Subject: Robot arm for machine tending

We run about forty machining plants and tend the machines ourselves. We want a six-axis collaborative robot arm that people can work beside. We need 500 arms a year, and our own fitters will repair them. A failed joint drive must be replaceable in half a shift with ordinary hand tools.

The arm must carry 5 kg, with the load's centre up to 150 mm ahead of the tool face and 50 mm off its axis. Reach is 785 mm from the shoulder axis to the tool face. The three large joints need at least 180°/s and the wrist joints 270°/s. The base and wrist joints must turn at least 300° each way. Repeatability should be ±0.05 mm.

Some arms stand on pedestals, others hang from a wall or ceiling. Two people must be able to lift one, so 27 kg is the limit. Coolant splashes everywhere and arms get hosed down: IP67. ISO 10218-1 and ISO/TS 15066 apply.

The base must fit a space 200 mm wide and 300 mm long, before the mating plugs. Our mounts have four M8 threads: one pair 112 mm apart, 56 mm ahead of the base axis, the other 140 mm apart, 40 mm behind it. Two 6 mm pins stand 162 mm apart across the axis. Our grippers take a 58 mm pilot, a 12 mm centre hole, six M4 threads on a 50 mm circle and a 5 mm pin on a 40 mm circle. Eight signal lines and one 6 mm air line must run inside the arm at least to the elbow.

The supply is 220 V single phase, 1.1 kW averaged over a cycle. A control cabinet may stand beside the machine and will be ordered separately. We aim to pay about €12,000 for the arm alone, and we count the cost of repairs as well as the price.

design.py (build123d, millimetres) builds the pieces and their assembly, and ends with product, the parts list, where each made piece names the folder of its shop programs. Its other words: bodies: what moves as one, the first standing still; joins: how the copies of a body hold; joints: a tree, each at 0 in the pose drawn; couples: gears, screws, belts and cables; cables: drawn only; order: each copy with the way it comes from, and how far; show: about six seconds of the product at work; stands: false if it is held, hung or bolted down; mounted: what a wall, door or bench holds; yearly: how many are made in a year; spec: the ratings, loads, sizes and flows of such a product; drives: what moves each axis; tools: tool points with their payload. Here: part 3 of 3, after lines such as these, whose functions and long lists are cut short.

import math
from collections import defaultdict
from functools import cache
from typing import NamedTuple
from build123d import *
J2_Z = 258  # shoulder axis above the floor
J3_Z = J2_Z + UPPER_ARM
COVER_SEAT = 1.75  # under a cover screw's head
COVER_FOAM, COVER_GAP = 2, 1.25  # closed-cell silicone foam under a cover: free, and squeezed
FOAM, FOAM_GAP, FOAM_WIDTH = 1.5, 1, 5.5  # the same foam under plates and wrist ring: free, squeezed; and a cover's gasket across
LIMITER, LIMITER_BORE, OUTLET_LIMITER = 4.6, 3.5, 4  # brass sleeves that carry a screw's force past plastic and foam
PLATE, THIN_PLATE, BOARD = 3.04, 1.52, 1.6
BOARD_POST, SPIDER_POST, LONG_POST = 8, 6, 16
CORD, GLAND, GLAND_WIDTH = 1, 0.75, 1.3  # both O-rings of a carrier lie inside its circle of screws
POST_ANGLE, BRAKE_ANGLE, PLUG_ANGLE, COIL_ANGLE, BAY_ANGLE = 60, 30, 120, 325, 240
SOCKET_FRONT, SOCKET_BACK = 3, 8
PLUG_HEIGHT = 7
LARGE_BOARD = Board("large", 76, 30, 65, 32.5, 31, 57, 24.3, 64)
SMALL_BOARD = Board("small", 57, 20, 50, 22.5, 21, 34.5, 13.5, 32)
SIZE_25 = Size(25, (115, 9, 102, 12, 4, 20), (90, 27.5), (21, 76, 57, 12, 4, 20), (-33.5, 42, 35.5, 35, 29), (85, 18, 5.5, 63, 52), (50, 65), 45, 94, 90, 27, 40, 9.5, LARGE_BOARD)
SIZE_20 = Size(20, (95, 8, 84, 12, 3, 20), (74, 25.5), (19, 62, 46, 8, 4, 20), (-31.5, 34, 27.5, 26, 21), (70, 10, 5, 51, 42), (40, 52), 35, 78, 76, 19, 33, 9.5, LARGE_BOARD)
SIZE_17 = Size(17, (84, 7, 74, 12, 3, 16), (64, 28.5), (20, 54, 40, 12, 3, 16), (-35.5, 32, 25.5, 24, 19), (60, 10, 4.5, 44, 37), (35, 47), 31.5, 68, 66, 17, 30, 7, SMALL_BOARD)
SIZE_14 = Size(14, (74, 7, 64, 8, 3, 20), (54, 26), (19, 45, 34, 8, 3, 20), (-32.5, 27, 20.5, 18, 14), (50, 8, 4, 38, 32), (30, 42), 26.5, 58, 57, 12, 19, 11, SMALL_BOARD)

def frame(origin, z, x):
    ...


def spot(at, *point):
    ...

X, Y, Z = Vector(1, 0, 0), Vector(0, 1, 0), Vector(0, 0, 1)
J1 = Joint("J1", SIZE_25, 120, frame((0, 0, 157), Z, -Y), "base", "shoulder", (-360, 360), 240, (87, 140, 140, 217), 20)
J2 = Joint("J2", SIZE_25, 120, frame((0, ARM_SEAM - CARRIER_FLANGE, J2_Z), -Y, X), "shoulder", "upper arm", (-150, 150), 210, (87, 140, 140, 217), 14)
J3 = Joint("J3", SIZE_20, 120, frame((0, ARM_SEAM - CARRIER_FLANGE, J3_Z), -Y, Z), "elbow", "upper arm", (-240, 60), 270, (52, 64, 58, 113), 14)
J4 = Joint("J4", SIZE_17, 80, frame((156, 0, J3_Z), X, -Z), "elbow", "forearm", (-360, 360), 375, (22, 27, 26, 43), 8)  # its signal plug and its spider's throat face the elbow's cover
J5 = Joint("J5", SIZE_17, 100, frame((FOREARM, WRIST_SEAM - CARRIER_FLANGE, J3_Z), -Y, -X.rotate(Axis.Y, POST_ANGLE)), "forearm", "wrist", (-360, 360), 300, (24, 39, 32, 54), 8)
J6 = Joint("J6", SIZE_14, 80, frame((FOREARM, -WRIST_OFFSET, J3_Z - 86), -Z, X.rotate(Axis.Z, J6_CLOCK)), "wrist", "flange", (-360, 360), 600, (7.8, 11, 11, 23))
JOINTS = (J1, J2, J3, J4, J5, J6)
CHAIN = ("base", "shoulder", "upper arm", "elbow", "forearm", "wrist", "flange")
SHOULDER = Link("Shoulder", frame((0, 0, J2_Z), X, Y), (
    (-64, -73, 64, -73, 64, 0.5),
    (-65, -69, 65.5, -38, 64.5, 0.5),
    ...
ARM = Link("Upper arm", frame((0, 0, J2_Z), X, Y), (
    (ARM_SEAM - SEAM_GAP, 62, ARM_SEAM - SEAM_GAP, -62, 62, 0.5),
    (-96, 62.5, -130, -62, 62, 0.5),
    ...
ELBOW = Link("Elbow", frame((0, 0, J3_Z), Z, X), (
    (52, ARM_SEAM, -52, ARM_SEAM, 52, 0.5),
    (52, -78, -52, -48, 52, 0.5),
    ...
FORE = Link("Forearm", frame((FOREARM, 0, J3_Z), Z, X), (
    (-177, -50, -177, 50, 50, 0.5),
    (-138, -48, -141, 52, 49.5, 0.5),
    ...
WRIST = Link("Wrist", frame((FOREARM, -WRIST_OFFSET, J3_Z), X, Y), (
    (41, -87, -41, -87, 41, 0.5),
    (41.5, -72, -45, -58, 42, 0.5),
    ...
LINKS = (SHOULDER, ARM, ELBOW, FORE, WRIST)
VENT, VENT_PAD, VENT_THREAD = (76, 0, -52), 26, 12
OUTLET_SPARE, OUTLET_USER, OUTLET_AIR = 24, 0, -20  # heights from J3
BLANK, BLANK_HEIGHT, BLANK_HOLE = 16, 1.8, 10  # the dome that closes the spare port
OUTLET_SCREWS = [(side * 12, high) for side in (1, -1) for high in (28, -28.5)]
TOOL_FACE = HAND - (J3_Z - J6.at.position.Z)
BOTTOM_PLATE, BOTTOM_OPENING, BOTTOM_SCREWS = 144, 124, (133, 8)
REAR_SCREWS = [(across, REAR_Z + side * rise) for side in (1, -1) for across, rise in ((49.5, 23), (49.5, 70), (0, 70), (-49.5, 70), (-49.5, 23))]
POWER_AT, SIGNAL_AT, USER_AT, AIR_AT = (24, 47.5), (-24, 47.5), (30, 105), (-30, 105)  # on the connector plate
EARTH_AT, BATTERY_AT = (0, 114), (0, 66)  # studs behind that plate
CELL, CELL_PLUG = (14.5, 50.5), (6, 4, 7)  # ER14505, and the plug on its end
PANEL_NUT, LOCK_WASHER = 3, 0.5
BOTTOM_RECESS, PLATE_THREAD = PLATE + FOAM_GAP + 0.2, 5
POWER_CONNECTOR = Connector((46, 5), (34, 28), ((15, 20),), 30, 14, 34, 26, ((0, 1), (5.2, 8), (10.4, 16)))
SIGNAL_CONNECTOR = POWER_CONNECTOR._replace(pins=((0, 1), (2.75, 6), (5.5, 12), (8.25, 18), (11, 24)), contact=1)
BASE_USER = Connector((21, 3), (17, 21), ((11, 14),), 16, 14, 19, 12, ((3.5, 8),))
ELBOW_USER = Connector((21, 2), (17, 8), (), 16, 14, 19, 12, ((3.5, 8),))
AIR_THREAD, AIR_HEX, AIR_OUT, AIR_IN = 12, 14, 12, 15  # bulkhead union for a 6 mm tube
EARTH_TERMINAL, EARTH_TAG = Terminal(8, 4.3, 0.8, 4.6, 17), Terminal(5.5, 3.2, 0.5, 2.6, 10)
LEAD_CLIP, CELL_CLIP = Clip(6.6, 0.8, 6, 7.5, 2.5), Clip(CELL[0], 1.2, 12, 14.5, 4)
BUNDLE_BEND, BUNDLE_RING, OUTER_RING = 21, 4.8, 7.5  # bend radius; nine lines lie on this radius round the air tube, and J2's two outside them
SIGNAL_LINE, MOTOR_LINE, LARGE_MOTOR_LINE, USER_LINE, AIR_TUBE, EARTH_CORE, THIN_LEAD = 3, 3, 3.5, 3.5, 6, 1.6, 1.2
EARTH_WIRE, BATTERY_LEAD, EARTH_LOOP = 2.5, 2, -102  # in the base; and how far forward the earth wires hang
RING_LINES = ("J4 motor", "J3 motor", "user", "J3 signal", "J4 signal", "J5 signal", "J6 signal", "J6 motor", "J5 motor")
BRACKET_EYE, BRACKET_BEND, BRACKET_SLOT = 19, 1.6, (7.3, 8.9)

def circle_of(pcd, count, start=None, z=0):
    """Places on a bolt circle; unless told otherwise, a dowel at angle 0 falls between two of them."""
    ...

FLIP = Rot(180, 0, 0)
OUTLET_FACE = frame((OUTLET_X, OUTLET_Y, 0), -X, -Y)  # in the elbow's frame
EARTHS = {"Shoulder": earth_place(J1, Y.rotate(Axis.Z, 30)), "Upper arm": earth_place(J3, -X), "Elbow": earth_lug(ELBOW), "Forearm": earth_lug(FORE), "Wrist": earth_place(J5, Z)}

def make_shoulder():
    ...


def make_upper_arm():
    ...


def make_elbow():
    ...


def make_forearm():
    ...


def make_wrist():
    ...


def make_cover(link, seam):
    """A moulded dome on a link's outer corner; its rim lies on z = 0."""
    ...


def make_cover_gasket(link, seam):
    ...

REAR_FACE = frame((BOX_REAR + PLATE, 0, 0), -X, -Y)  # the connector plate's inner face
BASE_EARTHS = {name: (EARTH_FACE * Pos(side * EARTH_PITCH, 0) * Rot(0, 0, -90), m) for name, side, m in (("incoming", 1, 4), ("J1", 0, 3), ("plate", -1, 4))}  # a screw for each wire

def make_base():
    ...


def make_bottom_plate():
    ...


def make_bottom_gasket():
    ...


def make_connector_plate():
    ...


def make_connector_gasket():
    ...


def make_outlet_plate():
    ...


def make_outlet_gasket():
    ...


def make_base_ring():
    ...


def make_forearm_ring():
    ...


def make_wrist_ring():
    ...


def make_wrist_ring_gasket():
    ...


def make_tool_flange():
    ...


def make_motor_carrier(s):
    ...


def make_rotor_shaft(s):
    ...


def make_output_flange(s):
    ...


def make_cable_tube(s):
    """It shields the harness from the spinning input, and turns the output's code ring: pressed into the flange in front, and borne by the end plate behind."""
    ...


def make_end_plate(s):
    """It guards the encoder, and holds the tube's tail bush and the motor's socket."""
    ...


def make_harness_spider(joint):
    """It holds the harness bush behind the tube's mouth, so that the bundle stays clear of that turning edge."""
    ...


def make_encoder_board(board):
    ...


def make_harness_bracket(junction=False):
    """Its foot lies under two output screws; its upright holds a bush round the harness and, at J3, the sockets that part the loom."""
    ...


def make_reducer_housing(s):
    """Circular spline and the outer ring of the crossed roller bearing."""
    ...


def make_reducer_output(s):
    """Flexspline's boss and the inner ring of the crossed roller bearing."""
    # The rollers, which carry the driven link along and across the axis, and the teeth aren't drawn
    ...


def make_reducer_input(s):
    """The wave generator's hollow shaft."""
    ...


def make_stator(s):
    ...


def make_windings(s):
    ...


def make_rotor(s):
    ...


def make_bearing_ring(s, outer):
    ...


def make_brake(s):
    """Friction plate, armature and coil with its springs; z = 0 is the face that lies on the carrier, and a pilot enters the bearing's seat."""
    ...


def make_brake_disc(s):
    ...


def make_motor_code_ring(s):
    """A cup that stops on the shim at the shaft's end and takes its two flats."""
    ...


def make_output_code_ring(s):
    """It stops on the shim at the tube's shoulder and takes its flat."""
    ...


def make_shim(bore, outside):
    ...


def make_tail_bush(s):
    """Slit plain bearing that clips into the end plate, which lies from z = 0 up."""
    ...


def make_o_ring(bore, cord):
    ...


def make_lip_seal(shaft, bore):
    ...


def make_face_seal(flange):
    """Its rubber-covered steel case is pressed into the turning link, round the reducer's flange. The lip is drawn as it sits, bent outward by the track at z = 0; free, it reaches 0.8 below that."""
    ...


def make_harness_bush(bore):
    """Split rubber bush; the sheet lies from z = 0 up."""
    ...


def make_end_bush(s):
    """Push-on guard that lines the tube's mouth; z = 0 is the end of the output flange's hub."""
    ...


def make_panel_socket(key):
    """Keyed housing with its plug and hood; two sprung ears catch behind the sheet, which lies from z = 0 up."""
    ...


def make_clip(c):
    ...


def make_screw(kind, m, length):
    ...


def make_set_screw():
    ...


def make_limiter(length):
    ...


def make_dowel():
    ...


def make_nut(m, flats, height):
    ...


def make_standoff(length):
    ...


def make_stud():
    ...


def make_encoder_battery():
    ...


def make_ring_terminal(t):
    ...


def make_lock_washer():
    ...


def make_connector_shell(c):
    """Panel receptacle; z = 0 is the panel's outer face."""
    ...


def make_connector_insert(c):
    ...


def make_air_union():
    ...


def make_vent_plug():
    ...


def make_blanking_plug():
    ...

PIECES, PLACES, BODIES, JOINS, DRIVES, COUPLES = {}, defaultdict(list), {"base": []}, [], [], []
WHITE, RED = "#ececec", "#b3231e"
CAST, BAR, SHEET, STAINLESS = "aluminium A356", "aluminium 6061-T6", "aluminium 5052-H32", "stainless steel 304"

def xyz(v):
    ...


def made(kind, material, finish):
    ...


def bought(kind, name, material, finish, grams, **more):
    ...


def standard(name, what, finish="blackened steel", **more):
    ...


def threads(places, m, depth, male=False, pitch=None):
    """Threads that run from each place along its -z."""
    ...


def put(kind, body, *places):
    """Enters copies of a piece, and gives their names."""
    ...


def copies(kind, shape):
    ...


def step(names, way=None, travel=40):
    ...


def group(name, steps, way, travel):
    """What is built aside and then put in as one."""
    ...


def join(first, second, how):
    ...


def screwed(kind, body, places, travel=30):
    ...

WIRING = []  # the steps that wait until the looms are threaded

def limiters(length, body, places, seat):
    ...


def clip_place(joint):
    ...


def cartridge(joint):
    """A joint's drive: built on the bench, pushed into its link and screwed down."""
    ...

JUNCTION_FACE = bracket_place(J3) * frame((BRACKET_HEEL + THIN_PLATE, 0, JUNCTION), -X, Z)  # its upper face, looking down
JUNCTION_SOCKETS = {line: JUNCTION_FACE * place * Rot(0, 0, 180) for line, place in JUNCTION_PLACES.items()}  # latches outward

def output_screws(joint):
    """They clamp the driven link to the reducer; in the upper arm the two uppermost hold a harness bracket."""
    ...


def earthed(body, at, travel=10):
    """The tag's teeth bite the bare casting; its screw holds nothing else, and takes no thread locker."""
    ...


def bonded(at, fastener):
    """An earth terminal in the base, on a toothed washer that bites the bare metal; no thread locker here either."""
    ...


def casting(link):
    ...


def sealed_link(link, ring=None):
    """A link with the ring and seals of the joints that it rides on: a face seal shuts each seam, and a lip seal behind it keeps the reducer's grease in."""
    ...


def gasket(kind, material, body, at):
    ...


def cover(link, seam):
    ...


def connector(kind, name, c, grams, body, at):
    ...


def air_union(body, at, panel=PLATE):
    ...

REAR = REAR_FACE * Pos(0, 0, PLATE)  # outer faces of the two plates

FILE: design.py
OUTLET_TOP = ELBOW.at * OUTLET_FACE * Pos(0, 0, FOAM_GAP + PLATE)
EARTH_PLACE, BATTERY_PLACE = REAR_FACE * Pos(*EARTH_AT) * FLIP * Rot(0, 0, 180), REAR_FACE * Pos(*BATTERY_AT) * FLIP * Rot(0, 0, -90)


def encoder_battery(nut):
    """It keeps the six turn counters alive; it is changed with the plate let down and the cabinet's 5 V on, the servo stages locked out."""
    clip = put(bought("Battery clip", f"nylon P-clip for {CELL_CLIP.bore} mm, {CELL_CLIP.width} wide, M4", "PA6", "black plastic", 2), "base", BATTERY_PLACE)
    name = "encoder battery ER14505, 3.6 V 2.4 Ah, primary lithium, in a sleeve with protection (diode and PTC thermistor) and keyed plug"
    cell = put(bought("Encoder battery", name, "steel can in a PVC sleeve", "violet plastic", 20), "base", BATTERY_PLACE * CELL_CLIP.eye)
    join(cell, clip, "clamp")
    return [*group("battery", [step(clip), step(cell, Y)], X, 20), screwed(nut, "base", [BATTERY_PLACE * Pos(0, 0, 2 * CELL_CLIP.wall)])]


def base_plates():
    plate = put(made("Connector plate", SHEET, f"{WHITE} paint"), "base", REAR_FACE)
    stud = put(standard("STUD M4x12", "Earth stud", "zinc steel"), "base", REAR * Pos(*EARTH_AT) * FLIP)
    stud += put(standard("STUD M4x12", "Clip stud", "zinc steel"), "base", REAR * Pos(*BATTERY_AT) * FLIP)
    join(stud, plate, "press")  # they are clinched: the plate flows into an undercut behind each head
    nut, screw = standard("ISO4032 M4", "Nut", "zinc steel"), standard("ISO4762 M4x8", "Earth screw", "zinc steel")
    earths = [one for at, m in BASE_EARTHS.values() for one in (bonded(at, screw) if m == 4 else earthed("base", at))]  # through the window, while the plate hangs on the loom
    sunk, bottom = standard("ISO10642 M3x8", "Countersunk screw", "stainless steel"), Pos(0, 0, BOTTOM_RECESS) * FLIP
    bench = [step(plate), step(stud, -X),
             *connector("Power connector", "circular panel connector M30, 25 pins, 400 V 8 A, IP67", POWER_CONNECTOR, 40, "base", REAR * Pos(*POWER_AT)),
             *connector("Signal connector", "circular panel connector M30, 61 sockets, 60 V 2 A, IP67", SIGNAL_CONNECTOR, 40, "base", REAR * Pos(*SIGNAL_AT)),
             *connector("Base user connector", "circular panel connector M16, 8 pins, 30 V 2 A, IP67", BASE_USER, 10, "base", REAR * Pos(*USER_AT)), *air_union("base", REAR * Pos(*AIR_AT)),
             *bonded(EARTH_PLACE, nut), *encoder_battery(nut)]
    return [*earths, gasket("Connector gasket", "foam", "base", REAR_FACE * Pos(0, 0, -FOAM_GAP)), *group("connector plate", bench, -X, 50), screwed(sunk, "base", [REAR * Pos(*where) for where in REAR_SCREWS]),
            gasket("Bottom gasket", "foam", "base", bottom), step(put(made("Bottom plate", SHEET, "aluminium"), "base", bottom * Pos(0, 0, FOAM_GAP)), -Z),
            screwed(sunk, "base", [bottom * place for place in circle_of(*BOTTOM_SCREWS, z=FOAM_GAP + PLATE)])]

def elbow_fittings():
    plate = put(made("Outlet plate", SHEET, f"{WHITE} paint"), "elbow", OUTLET_TOP * Pos(0, 0, -PLATE))
    blank = put(bought("Blanking plug", f"push-in dome plug for a {BLANK_HOLE} mm hole, head {BLANK}", "TPE", f"{WHITE} rubber", 0.6), "elbow", OUTLET_TOP * Pos(0, OUTLET_SPARE))
    join(blank, plate, "press")
    bench = [step(plate), step(blank, -X), limiters(OUTLET_LIMITER, "elbow", [ELBOW.at * OUTLET_FACE * Pos(*where) for where in OUTLET_SCREWS], plate),
             *connector("Elbow user connector", "circular panel connector M16, 8 sockets, 30 V 2 A, IP67", ELBOW_USER, 7, "elbow", OUTLET_TOP * Pos(0, OUTLET_USER)), *air_union("elbow", OUTLET_TOP * Pos(0, OUTLET_AIR))]
    vent = bought("Vent plug", "membrane vent plug M12x1.5 with O-ring, IP67", "PA6", "light grey plastic", 2, threads=threads([Pos(0, 0, 0)], VENT_THREAD, 6, True))
    return [gasket("Outlet gasket", "foam", "elbow", ELBOW.at * OUTLET_FACE), *group("outlet plate", bench, -X, 40),
            screwed(standard("ISO7380 M3x10", "Button screw", "stainless steel"), "elbow", [OUTLET_TOP * Pos(*where) for where in OUTLET_SCREWS]), screwed(vent, "elbow", [ELBOW.at * frame(VENT, -Z, X)])]


# Screws and panel nuts are set with thread locker, and O-rings go in greased. Once the joints are mated, the two looms are threaded through the empty eyes and the tubes, a line at a time,
# and the air tube last; the bushes, the junction's sockets and the earth tags follow through the covers' openings.
ORDER = [step(put(made("Base", CAST, f"{WHITE} paint"), "base", Pos(0, 0, 0))), *cartridge(J1),
         *group("shoulder", sealed_link(SHOULDER, "Base ring"), Z, 60), *output_screws(J1), *cartridge(J2),
         *group("upper arm", sealed_link(ARM), -Y, 60), *output_screws(J2),
         *group("elbow", [step(casting(ELBOW)), *cartridge(J3), *cartridge(J4), *elbow_fittings()], Y, 60), *output_screws(J3),
         *group("forearm", sealed_link(FORE, "Forearm ring"), X, 90), *output_screws(J4), *cartridge(J5),
         *group("wrist", sealed_link(WRIST), -Y, 60), *output_screws(J5), *cartridge(J6),
         step(put(made("Tool flange", "stainless steel 303", "stainless steel"), "flange", J6.at), -Z), *output_screws(J6),
         *WIRING, *[one for link in LINKS for one in earthed(link.name.lower(), EARTHS[link.name][0], 150 if link is SHOULDER else 10)],
         *base_plates(), *[one for link in LINKS for seam in link.seams for one in cover(link, seam)]]


# ================================================================ harness
def cable(d, finish, *corners):
    """A cable along corners (body, point), each rounded as widely as its neighbours allow."""
    points = [Vector(point) for _, point in corners]
    legs = [b - a for a, b in zip(points, points[1:])]
    wanted = [0, *(BUNDLE_BEND * math.tan(math.radians(a.get_angle(b)) / 2) for a, b in zip(legs, legs[1:])), 0]
    share = [min(1, leg.length / (a + b + 1)) for leg, a, b in zip(legs, wanted, wanted[1:])]
    through = [(corners[0][0], points[0], legs[0])]
    for k in range(1, len(legs)):
        reach = wanted[k] * min(share[k - 1], share[k])
        for point, leg in ((points[k] - legs[k - 1].normalized() * reach, legs[k - 1]), (points[k] + legs[k].normalized() * reach, legs[k])):
            if (point - through[-1][1]).length > 2:
                through.append((corners[k][0], point, leg))
    if (points[-1] - through[-1][1]).length < 2:
        through.pop()
    through.append((corners[-1][0], points[-1], legs[-1]))
    return {"d": d, "finish": finish, "through": [[body, xyz(point), xyz(leg.normalized())] for body, point, leg in through]}


def on(body, *points):
    return [(body, point) for point in points]


def near(joint, r, angle, z, body=None):
    """A corner by a cartridge's own radius, angle and height."""
    return body or joint.holder, spot(joint.at * Rot(0, 0, angle), r, 0, z)


def into_socket(joint, lead=12):
    s = joint.size
    return [near(joint, s.socket, 0, s.plate_rear - SOCKET_BACK - back) for back in (lead, 0)]


def into_plug(joint, lead=20):
    s = joint.size
    return [near(joint, s.board.plugs, PLUG_ANGLE, s.board_rear - PLUG_HEIGHT - back) for back in (lead, 0)]


def through_tube(joint, r, angle, before, beyond):
    s = joint.size
    return [near(joint, r, angle, s.tail - before), near(joint, r, angle, s.tail + 2), near(joint, r, angle, s.out, joint.driven), near(joint, r, angle, s.nose + beyond, joint.driven)]


def through_clip(joint, across, before, beyond):
    return on(joint.holder, *[spot(clip_place(joint) * LEAD_CLIP.eye, *across, along) for along in (before, *(math.copysign(LEAD_CLIP.width / 2 - 1, end) for end in (before, beyond)), beyond)])


# The bundle's middle line, in the plane x = 0. The lower loom goes up through J1, round behind J2, through it and up the arm to the junction;
# the upper loom goes from there over a service loop and through J3.
TRUNK_FLOOR, ARM_RUN, LOOP = 23, [spot(j.at, 0, 0, j.size.heads + BRACKET_EYE).Y for j in (J2, J3)], J3_Z + 44
LOWER_LOOM = [("base", 0, TRUNK_FLOOR), ("base", 0, spot(J1.at, 0, 0, J1.size.tail).Z + 5), ("shoulder", 0, 201), ("shoulder", 44, 223), ("shoulder", 44, J2_Z), ("shoulder", spot(J2.at, 0, 0, J2.size.tail).Y, J2_Z),
              ("upper arm", ARM_RUN[0], J2_Z), ("upper arm", ARM_RUN[0], J2_Z + 60), ("upper arm", JUNCTION_FACE.position.Y + 6, J3_Z - 50)]
UPPER_LOOM = [("upper arm", JUNCTION_FACE.position.Y, LOOP), ("upper arm", ARM_RUN[1], LOOP), ("upper arm", ARM_RUN[1], J3_Z), ("elbow", spot(J3.at, 0, 0, J3.size.tail).Y - 3, J3_Z)]
STRANDS = {"air": (0, 0), "J2 motor": (OUTER_RING, -10), "J2 signal": (OUTER_RING, -50), **{line: (BUNDLE_RING, 90 + 360 * k / len(RING_LINES)) for k, line in enumerate(RING_LINES)}}


def strand(name, loom):
    """One line's corners along a loom."""
    across = Vector(STRANDS[name][0], 0).rotate(Axis.Z, -STRANDS[name][1])
    line = [Vector(0, y, z) for _, y, z in loom]
    normals = [(b - a).normalized().cross(X) for a, b in zip(line, line[1:])]
    pairs = zip([normals[0], *normals], [*normals, normals[-1]])
    return [(body, point + X * across.X + (a + b) * (across.Y / (1 + a.dot(b)))) for (body, _, _), point, (a, b) in zip(loom, line, pairs)]


def from_base(name):
    """From a fitting on the connector plate down to the floor of the base, and along the lower loom."""
    (_, foot), *way = strand(name, LOWER_LOOM)
    where, tail = {"air": (AIR_AT, AIR_IN), "user": (USER_AT, BASE_USER.tail), "motor": (POWER_AT, POWER_CONNECTOR.tail), "signal": (SIGNAL_AT, SIGNAL_CONNECTOR.tail)}[name.split()[-1]]
    start = spot(REAR, *where, -tail) + (Vector(0, foot.Y, -foot.X) * 1.3 if " " in name else Vector())
    return [*on("base", start, start + X * 22, Vector(-84 if name == "air" else -50, foot.Y, foot.Z - foot.X), foot - Z * foot.X), *way]


def junction_ends(name):
    """Where a line's lower and upper lengths meet the junction."""
    at, below, above = (JUNCTION_FACE, AIR_IN, AIR_OUT) if name == "air" else (JUNCTION_SOCKETS[name], THIN_PLATE + SOCKET_FRONT, SOCKET_BACK)
    return spot(at, 0, 0, below), spot(at, 0, 0, -above)


def lower_line(name):
    end = junction_ends(name)[0]
    return [*from_base(name), *on("upper arm", end - Z * 22, end)]


def upper_line(name, ahead):
    """From the junction through J3, and so far on into the elbow."""
    start, (_, (_, eye), *way) = junction_ends(name)[1], strand(name, UPPER_LOOM)
    crown = LOOP + (eye.Y - start.Y) / 2
    return [*on("upper arm", start, (start.X, start.Y, crown), (eye.X, eye.Y, crown)), *way, ("elbow", way[-1][1] + Y * ahead)]


def into_terminal(at, terminal=EARTH_TAG, lead=6):
    return [spot(at * Pos(run, 0, LOCK_WASHER * (terminal is EARTH_TERMINAL)), *terminal.end) for run in (lead, 0)]


def earth_core(link, *points):
    """It leaves a motor's line before the plug, and ends on the link itself."""
    return cable(EARTH_CORE, "green plastic", *on(link.name.lower(), *points, *into_terminal(EARTHS[link.name][0])))


def base_wires(power, signal):
    """Incoming earth, J1's earth core and the plate's strap, all with a loop by which the plate is let down; and the battery's pair."""
    earth = lambda d, *points: cable(d, "green plastic", *on("base", *points))
    incoming, core, strap = (into_terminal(at, *((EARTH_TERMINAL, 11) if m == 4 else ())) for at, m in BASE_EARTHS.values())
    stud, cell, pins = into_terminal(EARTH_PLACE, EARTH_TERMINAL, 11), spot(BATTERY_PLACE * CELL_CLIP.eye, 0, 0, CELL[1] / 2 + CELL_PLUG[2]), [power + (0, -3, 10), power + (0, 4, 10)]
    loop = lambda start, end: [Vector(EARTH_LOOP, point.Y, point.Z) for point in (start, end)]
    return [earth(EARTH_WIRE, pins[0], *loop(pins[0], incoming[0]), *incoming), earth(EARTH_CORE, pins[1], *loop(pins[1], core[0]), *core),
            earth(EARTH_WIRE, *stud[::-1], *loop(stud[0] + (0, 10, 26), strap[0] - (0, 12, 4)), *strap),
            cable(BATTERY_LEAD, "red plastic", *on("base", cell, cell + Y * 8, cell + (18, 8, 0), signal + (16, 0, 10), signal + Z * 10))]


def drive_leads(joint):
    """Inside a cartridge: the motor's lead to its socket, and the leads of thermal switch and brake to the board's small plug."""
    s = joint.size
    at, coil, socket, level = lambda *points: on(joint.holder, *[spot(joint.at, *point) for point in points]), s.stack_foot - s.motor[2], s.plate_front + SOCKET_FRONT, s.board_rear - 1.8
    plug = lambda beside: spot(Rot(0, 0, COIL_ANGLE), s.board.plugs + beside, 3, level)
    return [cable(MOTOR_LINE, "black plastic", *at((s.window + 2, 0.8, coil), (s.lead, 0.8, s.rear + 1), (s.lead, 0.8, s.brake_rear), (s.socket, 0, socket + 3), (s.socket, 0, socket))),
            cable(THIN_LEAD, "white plastic", *at((s.window + 2.2, -1.7, coil), (s.lead, -1.7, s.rear + 1), (s.lead, -2.4, s.brake_rear), (s.board.notch + 5.5, -3, s.board_front + 3), (s.board.notch + 5.5, -3, level), plug(1))),
            cable(THIN_LEAD, "red plastic", *at((s.board.notch + 3, -4.6, s.brake_rear), (s.board.notch + 3, -2.8, s.board_front + 1), (s.board.notch + 3, -2.8, level), plug(-1)))]


def harness():
    power, signal = (spot(REAR, *where, -POWER_CONNECTOR.tail) for where in (POWER_AT, SIGNAL_AT))
    user, air = spot(OUTLET_TOP, 0, OUTLET_USER, -ELBOW_USER.tail), spot(OUTLET_TOP, 0, OUTLET_AIR, -AIR_IN)
    level = lambda corners, x: Vector(x, corners[0][1].Y, corners[0][1].Z)
    in_j4 = lambda name, ahead, angle, beyond: [*upper_line(name, ahead), *through_tube(J4, 2.2, angle, 9, beyond)]
    in_j5 = lambda angle, aside, beyond: [("forearm", (258, 63, J3_Z + aside)), *through_tube(J5, 1.6, angle, 18, beyond)]
    lines = {
        "J1 motor": [*on("base", power + (0, -10, 0), power + (22, -10, 0), level(into_socket(J1, 14), -60)), *into_socket(J1, 14)],
        "J1 signal": [*on("base", signal + (0, 10, 0), signal + (22, 10, 0), (-60, 26, into_plug(J1)[0][1].Z)), *into_plug(J1)],
        "J2 motor": [*from_base("J2 motor")[:5], ("shoulder", (7.4, 1.3, 202)), *through_clip(J2, (1.55, 0), -16, 12), *into_socket(J2, 11.6)],
        "J2 signal": [*from_base("J2 signal")[:5], ("shoulder", (4.8, 5.7, 200)), *through_clip(J2, (-1.75, 0), -14, 42), *into_plug(J2, 22)],
        "J3 motor": [*upper_line("J3 motor", 16), *into_socket(J3)],
        "J3 signal": [*upper_line("J3 signal", 14), *into_plug(J3)],
        "J4 motor": [*upper_line("J4 motor", 34), ("elbow", (22, 27, J3_Z - 17)), *into_socket(J4, 16)],
        "J4 signal": [*upper_line("J4 signal", 5), *on("elbow", (16, 40, J3_Z - 27), (38, 20, J3_Z + 2)), *into_plug(J4, 12)],
        "J5 motor": [*in_j4("J5 motor", 23, 135, 22), *through_clip(J5, (-1.6, 0), -30, 13), *into_socket(J5, 11.6)],
        "J5 signal": [*in_j4("J5 signal", 23, 45, 22), *through_clip(J5, (1.6, 0), -30, 11), *into_plug(J5, 11)],
        "J6 motor": [*in_j4("J6 motor", 19, -135, 29), *in_j5(-30, 9, 10.5), *through_clip(J6, (0, 1.55), 24, -6), *into_socket(J6, 13.6)],
        "J6 signal": [*in_j4("J6 signal", 19, -45, 29), *in_j5(150, 5.5, 13.7), *through_clip(J6, (0, -1.55), 19.5, -18.5), *into_plug(J6, 21)],
        "user": [*upper_line("user", 17), *on("elbow", user + X * 12, user)],
        "air": [*upper_line("air", 27), *on("elbow", air + X * 12, air)],
    }
    looks = lambda name: ((LARGE_MOTOR_LINE if name[:2] in ("J1", "J2") else MOTOR_LINE, "orange plastic") if "motor" in name else (SIGNAL_LINE, "grey plastic") if "signal" in name else
                          (USER_LINE, "black plastic") if name == "user" else (AIR_TUBE, "blue plastic"))
    before_plug = lambda joint: into_socket(joint, 2)[0][1]
    lower_end = junction_ends("J3 motor")[0]
    return [*(cable(*looks(name), *corners) for name, corners in lines.items()), *(cable(*looks(name), *lower_line(name)) for name in ("air", *RING_LINES)),
            *base_wires(power, signal), earth_core(SHOULDER, before_plug(J2), before_plug(J2) + (4, 6, -14), (24, 48, 196)), earth_core(ARM, lower_end - Z * 4, lower_end + (-18, 2, -9)),
            earth_core(ELBOW, before_plug(J4), before_plug(J4) + (-25, 20, -4), (-8, 42, J3_Z - 19)), earth_core(FORE, before_plug(J5), before_plug(J5) + (-7, 5, -16), before_plug(J5) + (-12, 10, -18)),
            earth_core(WRIST, before_plug(J6), before_plug(J6) + (10, 10, 0), (349, -101, J3_Z + 16)), *(lead for joint in JOINTS for lead in drive_leads(joint))]


if __name__ == "__main__":
    assembly = Compound(children=[
        *copies("Base", make_base()),  # Base
        *copies("Arm foot cover", make_cover(ARM, ARM.seams[0])),  # Arm foot cover
        *copies("Arm foot gasket", make_cover_gasket(ARM, ARM.seams[0])),  # Arm foot gasket
        *copies("Arm head cover", make_cover(ARM, ARM.seams[1])),  # Arm head cover
        *copies("Arm head gasket", make_cover_gasket(ARM, ARM.seams[1])),  # Arm head gasket
        *copies("Base ring", make_base_ring()),  # Base ring
        *copies("Bottom gasket", make_bottom_gasket()),  # Bottom gasket
        *copies("Bottom plate", make_bottom_plate()),  # Bottom plate
        *copies("Cable tube 14", make_cable_tube(SIZE_14)),  # Cable tube 14
        *copies("Cable tube 17", make_cable_tube(SIZE_17)),  # Cable tube 17
        *copies("Cable tube 20", make_cable_tube(SIZE_20)),  # Cable tube 20
        *copies("Cable tube 25", make_cable_tube(SIZE_25)),  # Cable tube 25
        *copies("Connector gasket", make_connector_gasket()),  # Connector gasket
        *copies("Connector plate", make_connector_plate()),  # Connector plate
        *copies("Elbow", make_elbow()),  # Elbow
        *copies("Elbow cover", make_cover(ELBOW, ELBOW.seams[0])),  # Elbow cover
        *copies("Elbow gasket", make_cover_gasket(ELBOW, ELBOW.seams[0])),  # Elbow gasket
        *copies("Encoder board large", make_encoder_board(LARGE_BOARD)),  # Encoder board large
        *copies("Encoder board small", make_encoder_board(SMALL_BOARD)),  # Encoder board small
        *copies("End plate 14", make_end_plate(SIZE_14)),  # End plate 14
        *copies("End plate 17", make_end_plate(SIZE_17)),  # End plate 17
        *copies("End plate 20", make_end_plate(SIZE_20)),  # End plate 20
        *copies("End plate 25", make_end_plate(SIZE_25)),  # End plate 25
        *copies("Forearm", make_forearm()),  # Forearm
        *copies("Forearm cover", make_cover(FORE, FORE.seams[0])),  # Forearm cover
        *copies("Forearm gasket", make_cover_gasket(FORE, FORE.seams[0])),  # Forearm gasket
        *copies("Forearm ring", make_forearm_ring()),  # Forearm ring
        *copies("Harness bracket", make_harness_bracket()),  # Harness bracket
        *copies("Harness spider 14", make_harness_spider(J2)),  # Harness spider 14
        *copies("Harness spider 20", make_harness_spider(J1)),  # Harness spider 20
        *copies("Harness spider 8", make_harness_spider(J4)),  # Harness spider 8
        *copies("Junction bracket", make_harness_bracket(junction=True)),  # Junction bracket
        *copies("Motor carrier 14", make_motor_carrier(SIZE_14)),  # Motor carrier 14
        *copies("Motor carrier 17", make_motor_carrier(SIZE_17)),  # Motor carrier 17
        *copies("Motor carrier 20", make_motor_carrier(SIZE_20)),  # Motor carrier 20
        *copies("Motor carrier 25", make_motor_carrier(SIZE_25)),  # Motor carrier 25
        *copies("Outlet gasket", make_outlet_gasket()),  # Outlet gasket
        *copies("Outlet plate", make_outlet_plate()),  # Outlet plate
        *copies("Output flange 14", make_output_flange(SIZE_14)),  # Output flange 14
        *copies("Output flange 17", make_output_flange(SIZE_17)),  # Output flange 17
        *copies("Output flange 20", make_output_flange(SIZE_20)),  # Output flange 20
        *copies("Output flange 25", make_output_flange(SIZE_25)),  # Output flange 25
        *copies("Rotor shaft 14", make_rotor_shaft(SIZE_14)),  # Rotor shaft 14
        *copies("Rotor shaft 17", make_rotor_shaft(SIZE_17)),  # Rotor shaft 17
        *copies("Rotor shaft 20", make_rotor_shaft(SIZE_20)),  # Rotor shaft 20
        *copies("Rotor shaft 25", make_rotor_shaft(SIZE_25)),  # Rotor shaft 25
        *copies("Shoulder", make_shoulder()),  # Shoulder
        *copies("Shoulder cover", make_cover(SHOULDER, SHOULDER.seams[0])),  # Shoulder cover
        *copies("Shoulder gasket", make_cover_gasket(SHOULDER, SHOULDER.seams[0])),  # Shoulder gasket
        *copies("Tool flange", make_tool_flange()),  # Tool flange
        *copies("Upper arm", make_upper_arm()),  # Upper arm
        *copies("Wrist", make_wrist()),  # Wrist
        *copies("Wrist cover", make_cover(WRIST, WRIST.seams[0])),  # Wrist cover
        *copies("Wrist gasket", make_cover_gasket(WRIST, WRIST.seams[0])),  # Wrist gasket
        *copies("Wrist ring", make_wrist_ring()),  # Wrist ring
        *copies("Wrist ring gasket", make_wrist_ring_gasket()),  # Wrist ring gasket
        *copies("Air union", make_air_union()),  # Air union
        *copies("Base user connector insert", make_connector_insert(BASE_USER)),  # Base user connector insert
        *copies("Base user connector shell", make_connector_shell(BASE_USER)),  # Base user connector shell
        *copies("Battery clip", make_clip(CELL_CLIP)),  # Battery clip
        *copies("Bearing 14 inner ring", make_bearing_ring(SIZE_14, outer=False)),  # Bearing 14 inner ring
        *copies("Bearing 14 outer ring", make_bearing_ring(SIZE_14, outer=True)),  # Bearing 14 outer ring
        *copies("Bearing 17 inner ring", make_bearing_ring(SIZE_17, outer=False)),  # Bearing 17 inner ring
        *copies("Bearing 17 outer ring", make_bearing_ring(SIZE_17, outer=True)),  # Bearing 17 outer ring
        *copies("Bearing 20 inner ring", make_bearing_ring(SIZE_20, outer=False)),  # Bearing 20 inner ring
        *copies("Bearing 20 outer ring", make_bearing_ring(SIZE_20, outer=True)),  # Bearing 20 outer ring
        *copies("Bearing 25 inner ring", make_bearing_ring(SIZE_25, outer=False)),  # Bearing 25 inner ring
        *copies("Bearing 25 outer ring", make_bearing_ring(SIZE_25, outer=True)),  # Bearing 25 outer ring
        *copies("Blanking plug", make_blanking_plug()),  # Blanking plug
        *copies("Brake 14", make_brake(SIZE_14)),  # Brake 14
        *copies("Brake 17", make_brake(SIZE_17)),  # Brake 17
        *copies("Brake 20", make_brake(SIZE_20)),  # Brake 20
        *copies("Brake 25", make_brake(SIZE_25)),  # Brake 25
        *copies("Brake disc 14", make_brake_disc(SIZE_14)),  # Brake disc 14
        *copies("Brake disc 17", make_brake_disc(SIZE_17)),  # Brake disc 17
        *copies("Brake disc 20", make_brake_disc(SIZE_20)),  # Brake disc 20
        *copies("Brake disc 25", make_brake_disc(SIZE_25)),  # Brake disc 25
        *copies("Button screw M3x10", make_screw("ISO7380", 3, 10)),  # Button screw M3x10
        *copies("Button screw M3x8", make_screw("ISO7380", 3, 8)),  # Button screw M3x8
        *copies("Cap screw M2.5x6", make_screw("ISO4762", 2.5, 6)),  # Cap screw M2.5x6
        *copies("Cap screw M3x16", make_screw("ISO4762", 3, 16)),  # Cap screw M3x16
        *copies("Cap screw M3x20", make_screw("ISO4762", 3, 20)),  # Cap screw M3x20
        *copies("Cap screw M3x8", make_screw("ISO4762", 3, 8)),  # Cap screw M3x8
        *copies("Cap screw M4x20", make_screw("ISO4762", 4, 20)),  # Cap screw M4x20
        *copies("Clip stud M4x12", make_stud()),  # Clip stud M4x12
        *copies("Countersunk screw M3x8", make_screw("ISO10642", 3, 8)),  # Countersunk screw M3x8
        *copies("Dowel 3x16", make_dowel()),  # Dowel 3x16
        *copies("Earth screw M3x5", make_screw("ISO4762", 3, 5)),  # Earth screw M3x5
        *copies("Earth screw M3x6", make_screw("ISO4762", 3, 6)),  # Earth screw M3x6
        *copies("Earth screw M4x8", make_screw("ISO4762", 4, 8)),  # Earth screw M4x8
        *copies("Earth stud M4x12", make_stud()),  # Earth stud M4x12
        *copies("Earth tag", make_ring_terminal(EARTH_TAG)),  # Earth tag
        *copies("Earth terminal", make_ring_terminal(EARTH_TERMINAL)),  # Earth terminal
        *copies("Elbow user connector insert", make_connector_insert(ELBOW_USER)),  # Elbow user connector insert
        *copies("Elbow user connector shell", make_connector_shell(ELBOW_USER)),  # Elbow user connector shell
        *copies("Encoder battery", make_encoder_battery()),  # Encoder battery
        *copies("End bush 17", make_end_bush(SIZE_17)),  # End bush 17
        *copies("End bush 20", make_end_bush(SIZE_20)),  # End bush 20
        *copies("End bush 25", make_end_bush(SIZE_25)),  # End bush 25
        *copies("Face seal 115", make_face_seal(115)),  # Face seal 115
        *copies("Face seal 84", make_face_seal(84)),  # Face seal 84
        *copies("Face seal 95", make_face_seal(95)),  # Face seal 95
        *copies("Harness bush 14", make_harness_bush(J2.bush)),  # Harness bush 14
        *copies("Harness bush 20", make_harness_bush(J1.bush)),  # Harness bush 20
        *copies("Harness bush 8", make_harness_bush(J4.bush)),  # Harness bush 8
        *copies("Lead clip", make_clip(LEAD_CLIP)),  # Lead clip
        *copies("Limiter 3", make_limiter(COVER_GAP + COVER_SEAT)),  # Limiter 3
        *copies("Limiter 4", make_limiter(OUTLET_LIMITER)),  # Limiter 4
        *copies("Lip seal 64", make_lip_seal(64, 72)),  # Lip seal 64
        *copies("Lip seal 72", make_lip_seal(72, 78)),  # Lip seal 72
        *copies("Lip seal 74", make_lip_seal(74, 82)),  # Lip seal 74
        *copies("Lip seal 90", make_lip_seal(90, 98)),  # Lip seal 90
        *copies("Lock washer", make_lock_washer()),  # Lock washer
        *copies("Motor code ring 14", make_motor_code_ring(SIZE_14)),  # Motor code ring 14
        *copies("Motor code ring 17", make_motor_code_ring(SIZE_17)),  # Motor code ring 17
        *copies("Motor code ring 20", make_motor_code_ring(SIZE_20)),  # Motor code ring 20
        *copies("Motor code ring 25", make_motor_code_ring(SIZE_25)),  # Motor code ring 25
        *copies("Motor shim 14", make_shim(*SIZE_14.motor_shim)),  # Motor shim 14
        *copies("Motor shim 17", make_shim(*SIZE_17.motor_shim)),  # Motor shim 17
        *copies("Motor shim 20", make_shim(*SIZE_20.motor_shim)),  # Motor shim 20
        *copies("Motor shim 25", make_shim(*SIZE_25.motor_shim)),  # Motor shim 25
        *copies("Motor socket", make_panel_socket("A")),  # Motor socket
        *copies("Motor socket B", make_panel_socket("B")),  # Motor socket B
        *copies("Motor socket C", make_panel_socket("C")),  # Motor socket C
        *copies("Motor socket D", make_panel_socket("D")),  # Motor socket D
        *copies("Nut M4", make_nut(4, 7, 3.2)),  # Nut M4
        *copies("O-ring 13x1", make_o_ring(13, CORD)),  # O-ring 13x1
        *copies("O-ring 17x1", make_o_ring(17, CORD)),  # O-ring 17x1
        *copies("O-ring 31x1", make_o_ring(31, CORD)),  # O-ring 31x1
        *copies("O-ring 54x1", make_o_ring(54, CORD)),  # O-ring 54x1
        *copies("O-ring 64x1", make_o_ring(64, CORD)),  # O-ring 64x1
        *copies("O-ring 74x1", make_o_ring(74, CORD)),  # O-ring 74x1
        *copies("O-ring 90x1", make_o_ring(90, CORD)),  # O-ring 90x1
        *copies("Output code ring 14", make_output_code_ring(SIZE_14)),  # Output code ring 14
        *copies("Output code ring 17", make_output_code_ring(SIZE_17)),  # Output code ring 17
        *copies("Output code ring 20", make_output_code_ring(SIZE_20)),  # Output code ring 20
        *copies("Output code ring 25", make_output_code_ring(SIZE_25)),  # Output code ring 25
        *copies("Output shim 14", make_shim(*SIZE_14.output_shim)),  # Output shim 14
        *copies("Output shim 17", make_shim(*SIZE_17.output_shim)),  # Output shim 17
        *copies("Output shim 20", make_shim(*SIZE_20.output_shim)),  # Output shim 20
        *copies("Output shim 25", make_shim(*SIZE_25.output_shim)),  # Output shim 25
        *copies("Panel nut M12", make_nut(12, 14, PANEL_NUT)),  # Panel nut M12
        *copies("Panel nut M16", make_nut(16, 19, PANEL_NUT)),  # Panel nut M16
        *copies("Panel nut M30", make_nut(30, 34, PANEL_NUT)),  # Panel nut M30
        *copies("Pilot O-ring 14", make_o_ring(SIZE_14.carrier - 2 * GLAND, CORD)),  # Pilot O-ring 14
        *copies("Pilot O-ring 17", make_o_ring(SIZE_17.carrier - 2 * GLAND, CORD)),  # Pilot O-ring 17
        *copies("Pilot O-ring 20", make_o_ring(SIZE_20.carrier - 2 * GLAND, CORD)),  # Pilot O-ring 20
        *copies("Pilot O-ring 25", make_o_ring(SIZE_25.carrier - 2 * GLAND, CORD)),  # Pilot O-ring 25
        *copies("Power connector insert", make_connector_insert(POWER_CONNECTOR)),  # Power connector insert
        *copies("Power connector shell", make_connector_shell(POWER_CONNECTOR)),  # Power connector shell
        *copies("Reducer 14x80 housing", make_reducer_housing(SIZE_14)),  # Reducer 14x80 housing
        *copies("Reducer 14x80 input", make_reducer_input(SIZE_14)),  # Reducer 14x80 input
        *copies("Reducer 14x80 output", make_reducer_output(SIZE_14)),  # Reducer 14x80 output
        *copies("Reducer 17x100 housing", make_reducer_housing(SIZE_17)),  # Reducer 17x100 housing
        *copies("Reducer 17x100 input", make_reducer_input(SIZE_17)),  # Reducer 17x100 input
        *copies("Reducer 17x100 output", make_reducer_output(SIZE_17)),  # Reducer 17x100 output
        *copies("Reducer 17x80 housing", make_reducer_housing(SIZE_17)),  # Reducer 17x80 housing
        *copies("Reducer 17x80 input", make_reducer_input(SIZE_17)),  # Reducer 17x80 input
        *copies("Reducer 17x80 output", make_reducer_output(SIZE_17)),  # Reducer 17x80 output
        *copies("Reducer 20x120 housing", make_reducer_housing(SIZE_20)),  # Reducer 20x120 housing
        *copies("Reducer 20x120 input", make_reducer_input(SIZE_20)),  # Reducer 20x120 input
        *copies("Reducer 20x120 output", make_reducer_output(SIZE_20)),  # Reducer 20x120 output
        *copies("Reducer 25x120 housing", make_reducer_housing(SIZE_25)),  # Reducer 25x120 housing
        *copies("Reducer 25x120 input", make_reducer_input(SIZE_25)),  # Reducer 25x120 input
        *copies("Reducer 25x120 output", make_reducer_output(SIZE_25)),  # Reducer 25x120 output
        *copies("Rotor 14", make_rotor(SIZE_14)),  # Rotor 14
        *copies("Rotor 17", make_rotor(SIZE_17)),  # Rotor 17
        *copies("Rotor 20", make_rotor(SIZE_20)),  # Rotor 20
        *copies("Rotor 25", make_rotor(SIZE_25)),  # Rotor 25
        *copies("Sealing screw M3x20", make_screw("ISO4762", 3, 20)),  # Sealing screw M3x20
        *copies("Set screw M2x4", make_set_screw()),  # Set screw M2x4
        *copies("Signal connector insert", make_connector_insert(SIGNAL_CONNECTOR)),  # Signal connector insert
        *copies("Signal connector shell", make_connector_shell(SIGNAL_CONNECTOR)),  # Signal connector shell
        *copies("Signal socket", make_panel_socket("A")),  # Signal socket
        *copies("Signal socket B", make_panel_socket("B")),  # Signal socket B
        *copies("Signal socket C", make_panel_socket("C")),  # Signal socket C
        *copies("Signal socket D", make_panel_socket("D")),  # Signal socket D
        *copies("Standoff 16", make_standoff(LONG_POST)),  # Standoff 16
        *copies("Standoff 6", make_standoff(SPIDER_POST)),  # Standoff 6
        *copies("Standoff 8", make_standoff(BOARD_POST)),  # Standoff 8
        *copies("Stator 14", make_stator(SIZE_14)),  # Stator 14
        *copies("Stator 17", make_stator(SIZE_17)),  # Stator 17
        *copies("Stator 20", make_stator(SIZE_20)),  # Stator 20
        *copies("Stator 25", make_stator(SIZE_25)),  # Stator 25
        *copies("Tail bush 14", make_tail_bush(SIZE_14)),  # Tail bush 14
        *copies("Tail bush 17", make_tail_bush(SIZE_17)),  # Tail bush 17
        *copies("Tail bush 20", make_tail_bush(SIZE_20)),  # Tail bush 20
        *copies("Tail bush 25", make_tail_bush(SIZE_25)),  # Tail bush 25
        *copies("User socket", make_panel_socket("E")),  # User socket
        *copies("Vent plug", make_vent_plug()),  # Vent plug
        *copies("Windings 14", make_windings(SIZE_14)),  # Windings 14
        *copies("Windings 17", make_windings(SIZE_17)),  # Windings 17
        *copies("Windings 20", make_windings(SIZE_20)),  # Windings 20
        *copies("Windings 25", make_windings(SIZE_25)),  # Windings 25
    ])

# Supply rails, all but the battery's from the control cabinet (220 V, 5 A, single phase), whose two-channel stop circuit cuts the servo stages and drops the brakes:
#   310 V DC link -> six servo stages -> power connector -> one orange line a motor (U, V, W and earth) -> the keyed socket on that cartridge's end plate -> black lead -> windings.
#     Peak currents: 4.4 A at J1 and J2 in 0.5 mm2; 2.6 A at J3, 1.4 A at J4 and J5 and 1.2 A at J6 in 0.25 mm2. Nothing of a lower voltage shares this connector, these lines or their sockets.
#     The cabinet's 1.1 kW is the mean over a cycle; each motor gives its torque up to its joint's top speed.
#   Signal connector -> one grey line a joint (four twisted pairs and a battery core in a screen) -> the 10-way plug on that joint's encoder board:
#     5 V, 0.2 A, and the clock and data pairs of a BiSS-C link of its own, terminated at each receiver. Every 20 us the servo stage gets the motor's and the output's absolute angle,
#     each from its own sensor and with its own check sum; both channels of the stop circuit compare the two, and watch the motor currents for a collision.
#     24 V, 0.25 A, from that joint's brake output -> the board's clamp and 4-way plug -> red lead -> brake coil.
#     The winding's thermal switch -> white lead -> the same plug; when it opens, both sensors report a fault, and the cabinet stops the arm and drops the brakes.
#     The screen begins on the signal connector's shell, passes the junction on the tenth way, and ends on the board's plated screw hole, which the standoffs bond to the link.
#     3.6 V from the battery in the base -> red pair -> spliced behind the signal connector to the six battery cores and to 0 V -> each board's turn counter, 60 uA in all, so 4 years.
#     The counter follows the output's ring while the cabinet is off or away, and its count goes out with the angle, so that no joint is wound past +-360 degrees. A count that is lost
#     (a flat battery, a pulled plug) sets the error bit: that joint is then only jogged, until its looms lie straight at the zero notches and the count is entered again.
#   Eight user lines, 30 V 2 A (black), and the 6 mm air tube (blue) -> base plate -> outlet plate behind the elbow.
#   Protective earth -> power connector -> 2.5 mm2 green wire -> the bar cast into the base; a strap goes on from there to the stud on the connector plate. The 0.75 mm2 earth cores
#     of J1 to J6 end on the base, shoulder, upper arm, elbow, forearm and wrist. Each wire has a screw of its own: 0.05 ohm to the wrist.
# The lines are loose fine-stranded ETFE cores in greased braid, without jackets. They are gripped only at the bushes and clips, twist freely between two of these, and have 10 mm of slack
# there, of which a full turn takes 6 at most. All that go on past J2 are parted at the junction under the arm's head cover, where no plug fits another line's socket. Each line is drawn as one taut cable
product = {
    "name": "Six-axis collaborative arm, 5 kg",
    "yearly": 500,
    "pieces": PIECES,
    "bodies": BODIES,
    "joins": JOINS,
    "joints": [one for joint, on_body, moves, axis in zip(JOINTS, CHAIN, CHAIN[1:], (Z, Y, Y, X, Y, -Z)) for one in (
        {"name": joint.name, "type": "hinge", "on": on_body, "moves": moves, "at": xyz(spot(joint.at, 0, 0, joint.size.out)), "axis": xyz(axis), "range": list(joint.range)},
        {"name": f"{joint.name} rotor", "type": "hinge", "on": joint.holder, "moves": f"{joint.name} rotor", "at": xyz(spot(joint.at, 0, 0, joint.size.stack_foot)), "axis": xyz(axis)})],
    "couples": COUPLES,
    "drives": DRIVES,
    "tools": [{"on": "Tool flange-1", "at": xyz(spot(J6.at, 0, 0, TOOL_FACE)), "payload_kg": 5}],
    "cables": harness(),
    "order": ORDER,
    "show": [{"move": {"J1": -45, "J2": 20, "J3": 5, "J5": -25, "J6": -180}, "seconds": 1.1},
             {"move": {"J2": 38, "J3": 10, "J5": -48}, "seconds": 0.6},
             {"move": {"J2": 10, "J3": -5, "J5": -5}, "seconds": 0.6},
             {"move": {"J1": 20, "J2": -10, "J3": -25, "J4": 90, "J5": -70, "J6": 0}, "seconds": 1.1},
             {"move": {"J1": 80, "J2": 45, "J3": -20, "J4": 0, "J5": -25, "J6": 180}, "seconds": 1.4},
             {"move": {"J1": 0, "J2": 0, "J3": 0, "J5": 0, "J6": 0}, "seconds": 1.2}],
    "stands": False,
    "mounted": ["Base-1"],
    "spec": {"grams": 24000, "ip": 67, "mates": [["Tool flange-1", "PCD 50"]],
             "volts": 220, "watts": 1100,  # the cabinet's supply; the arm itself gets the rails listed above, fused in the cabinet
             "loads": [{"on": "Tool flange-1", "newtons": 49, "way": [0, 0, -1]}]},
}
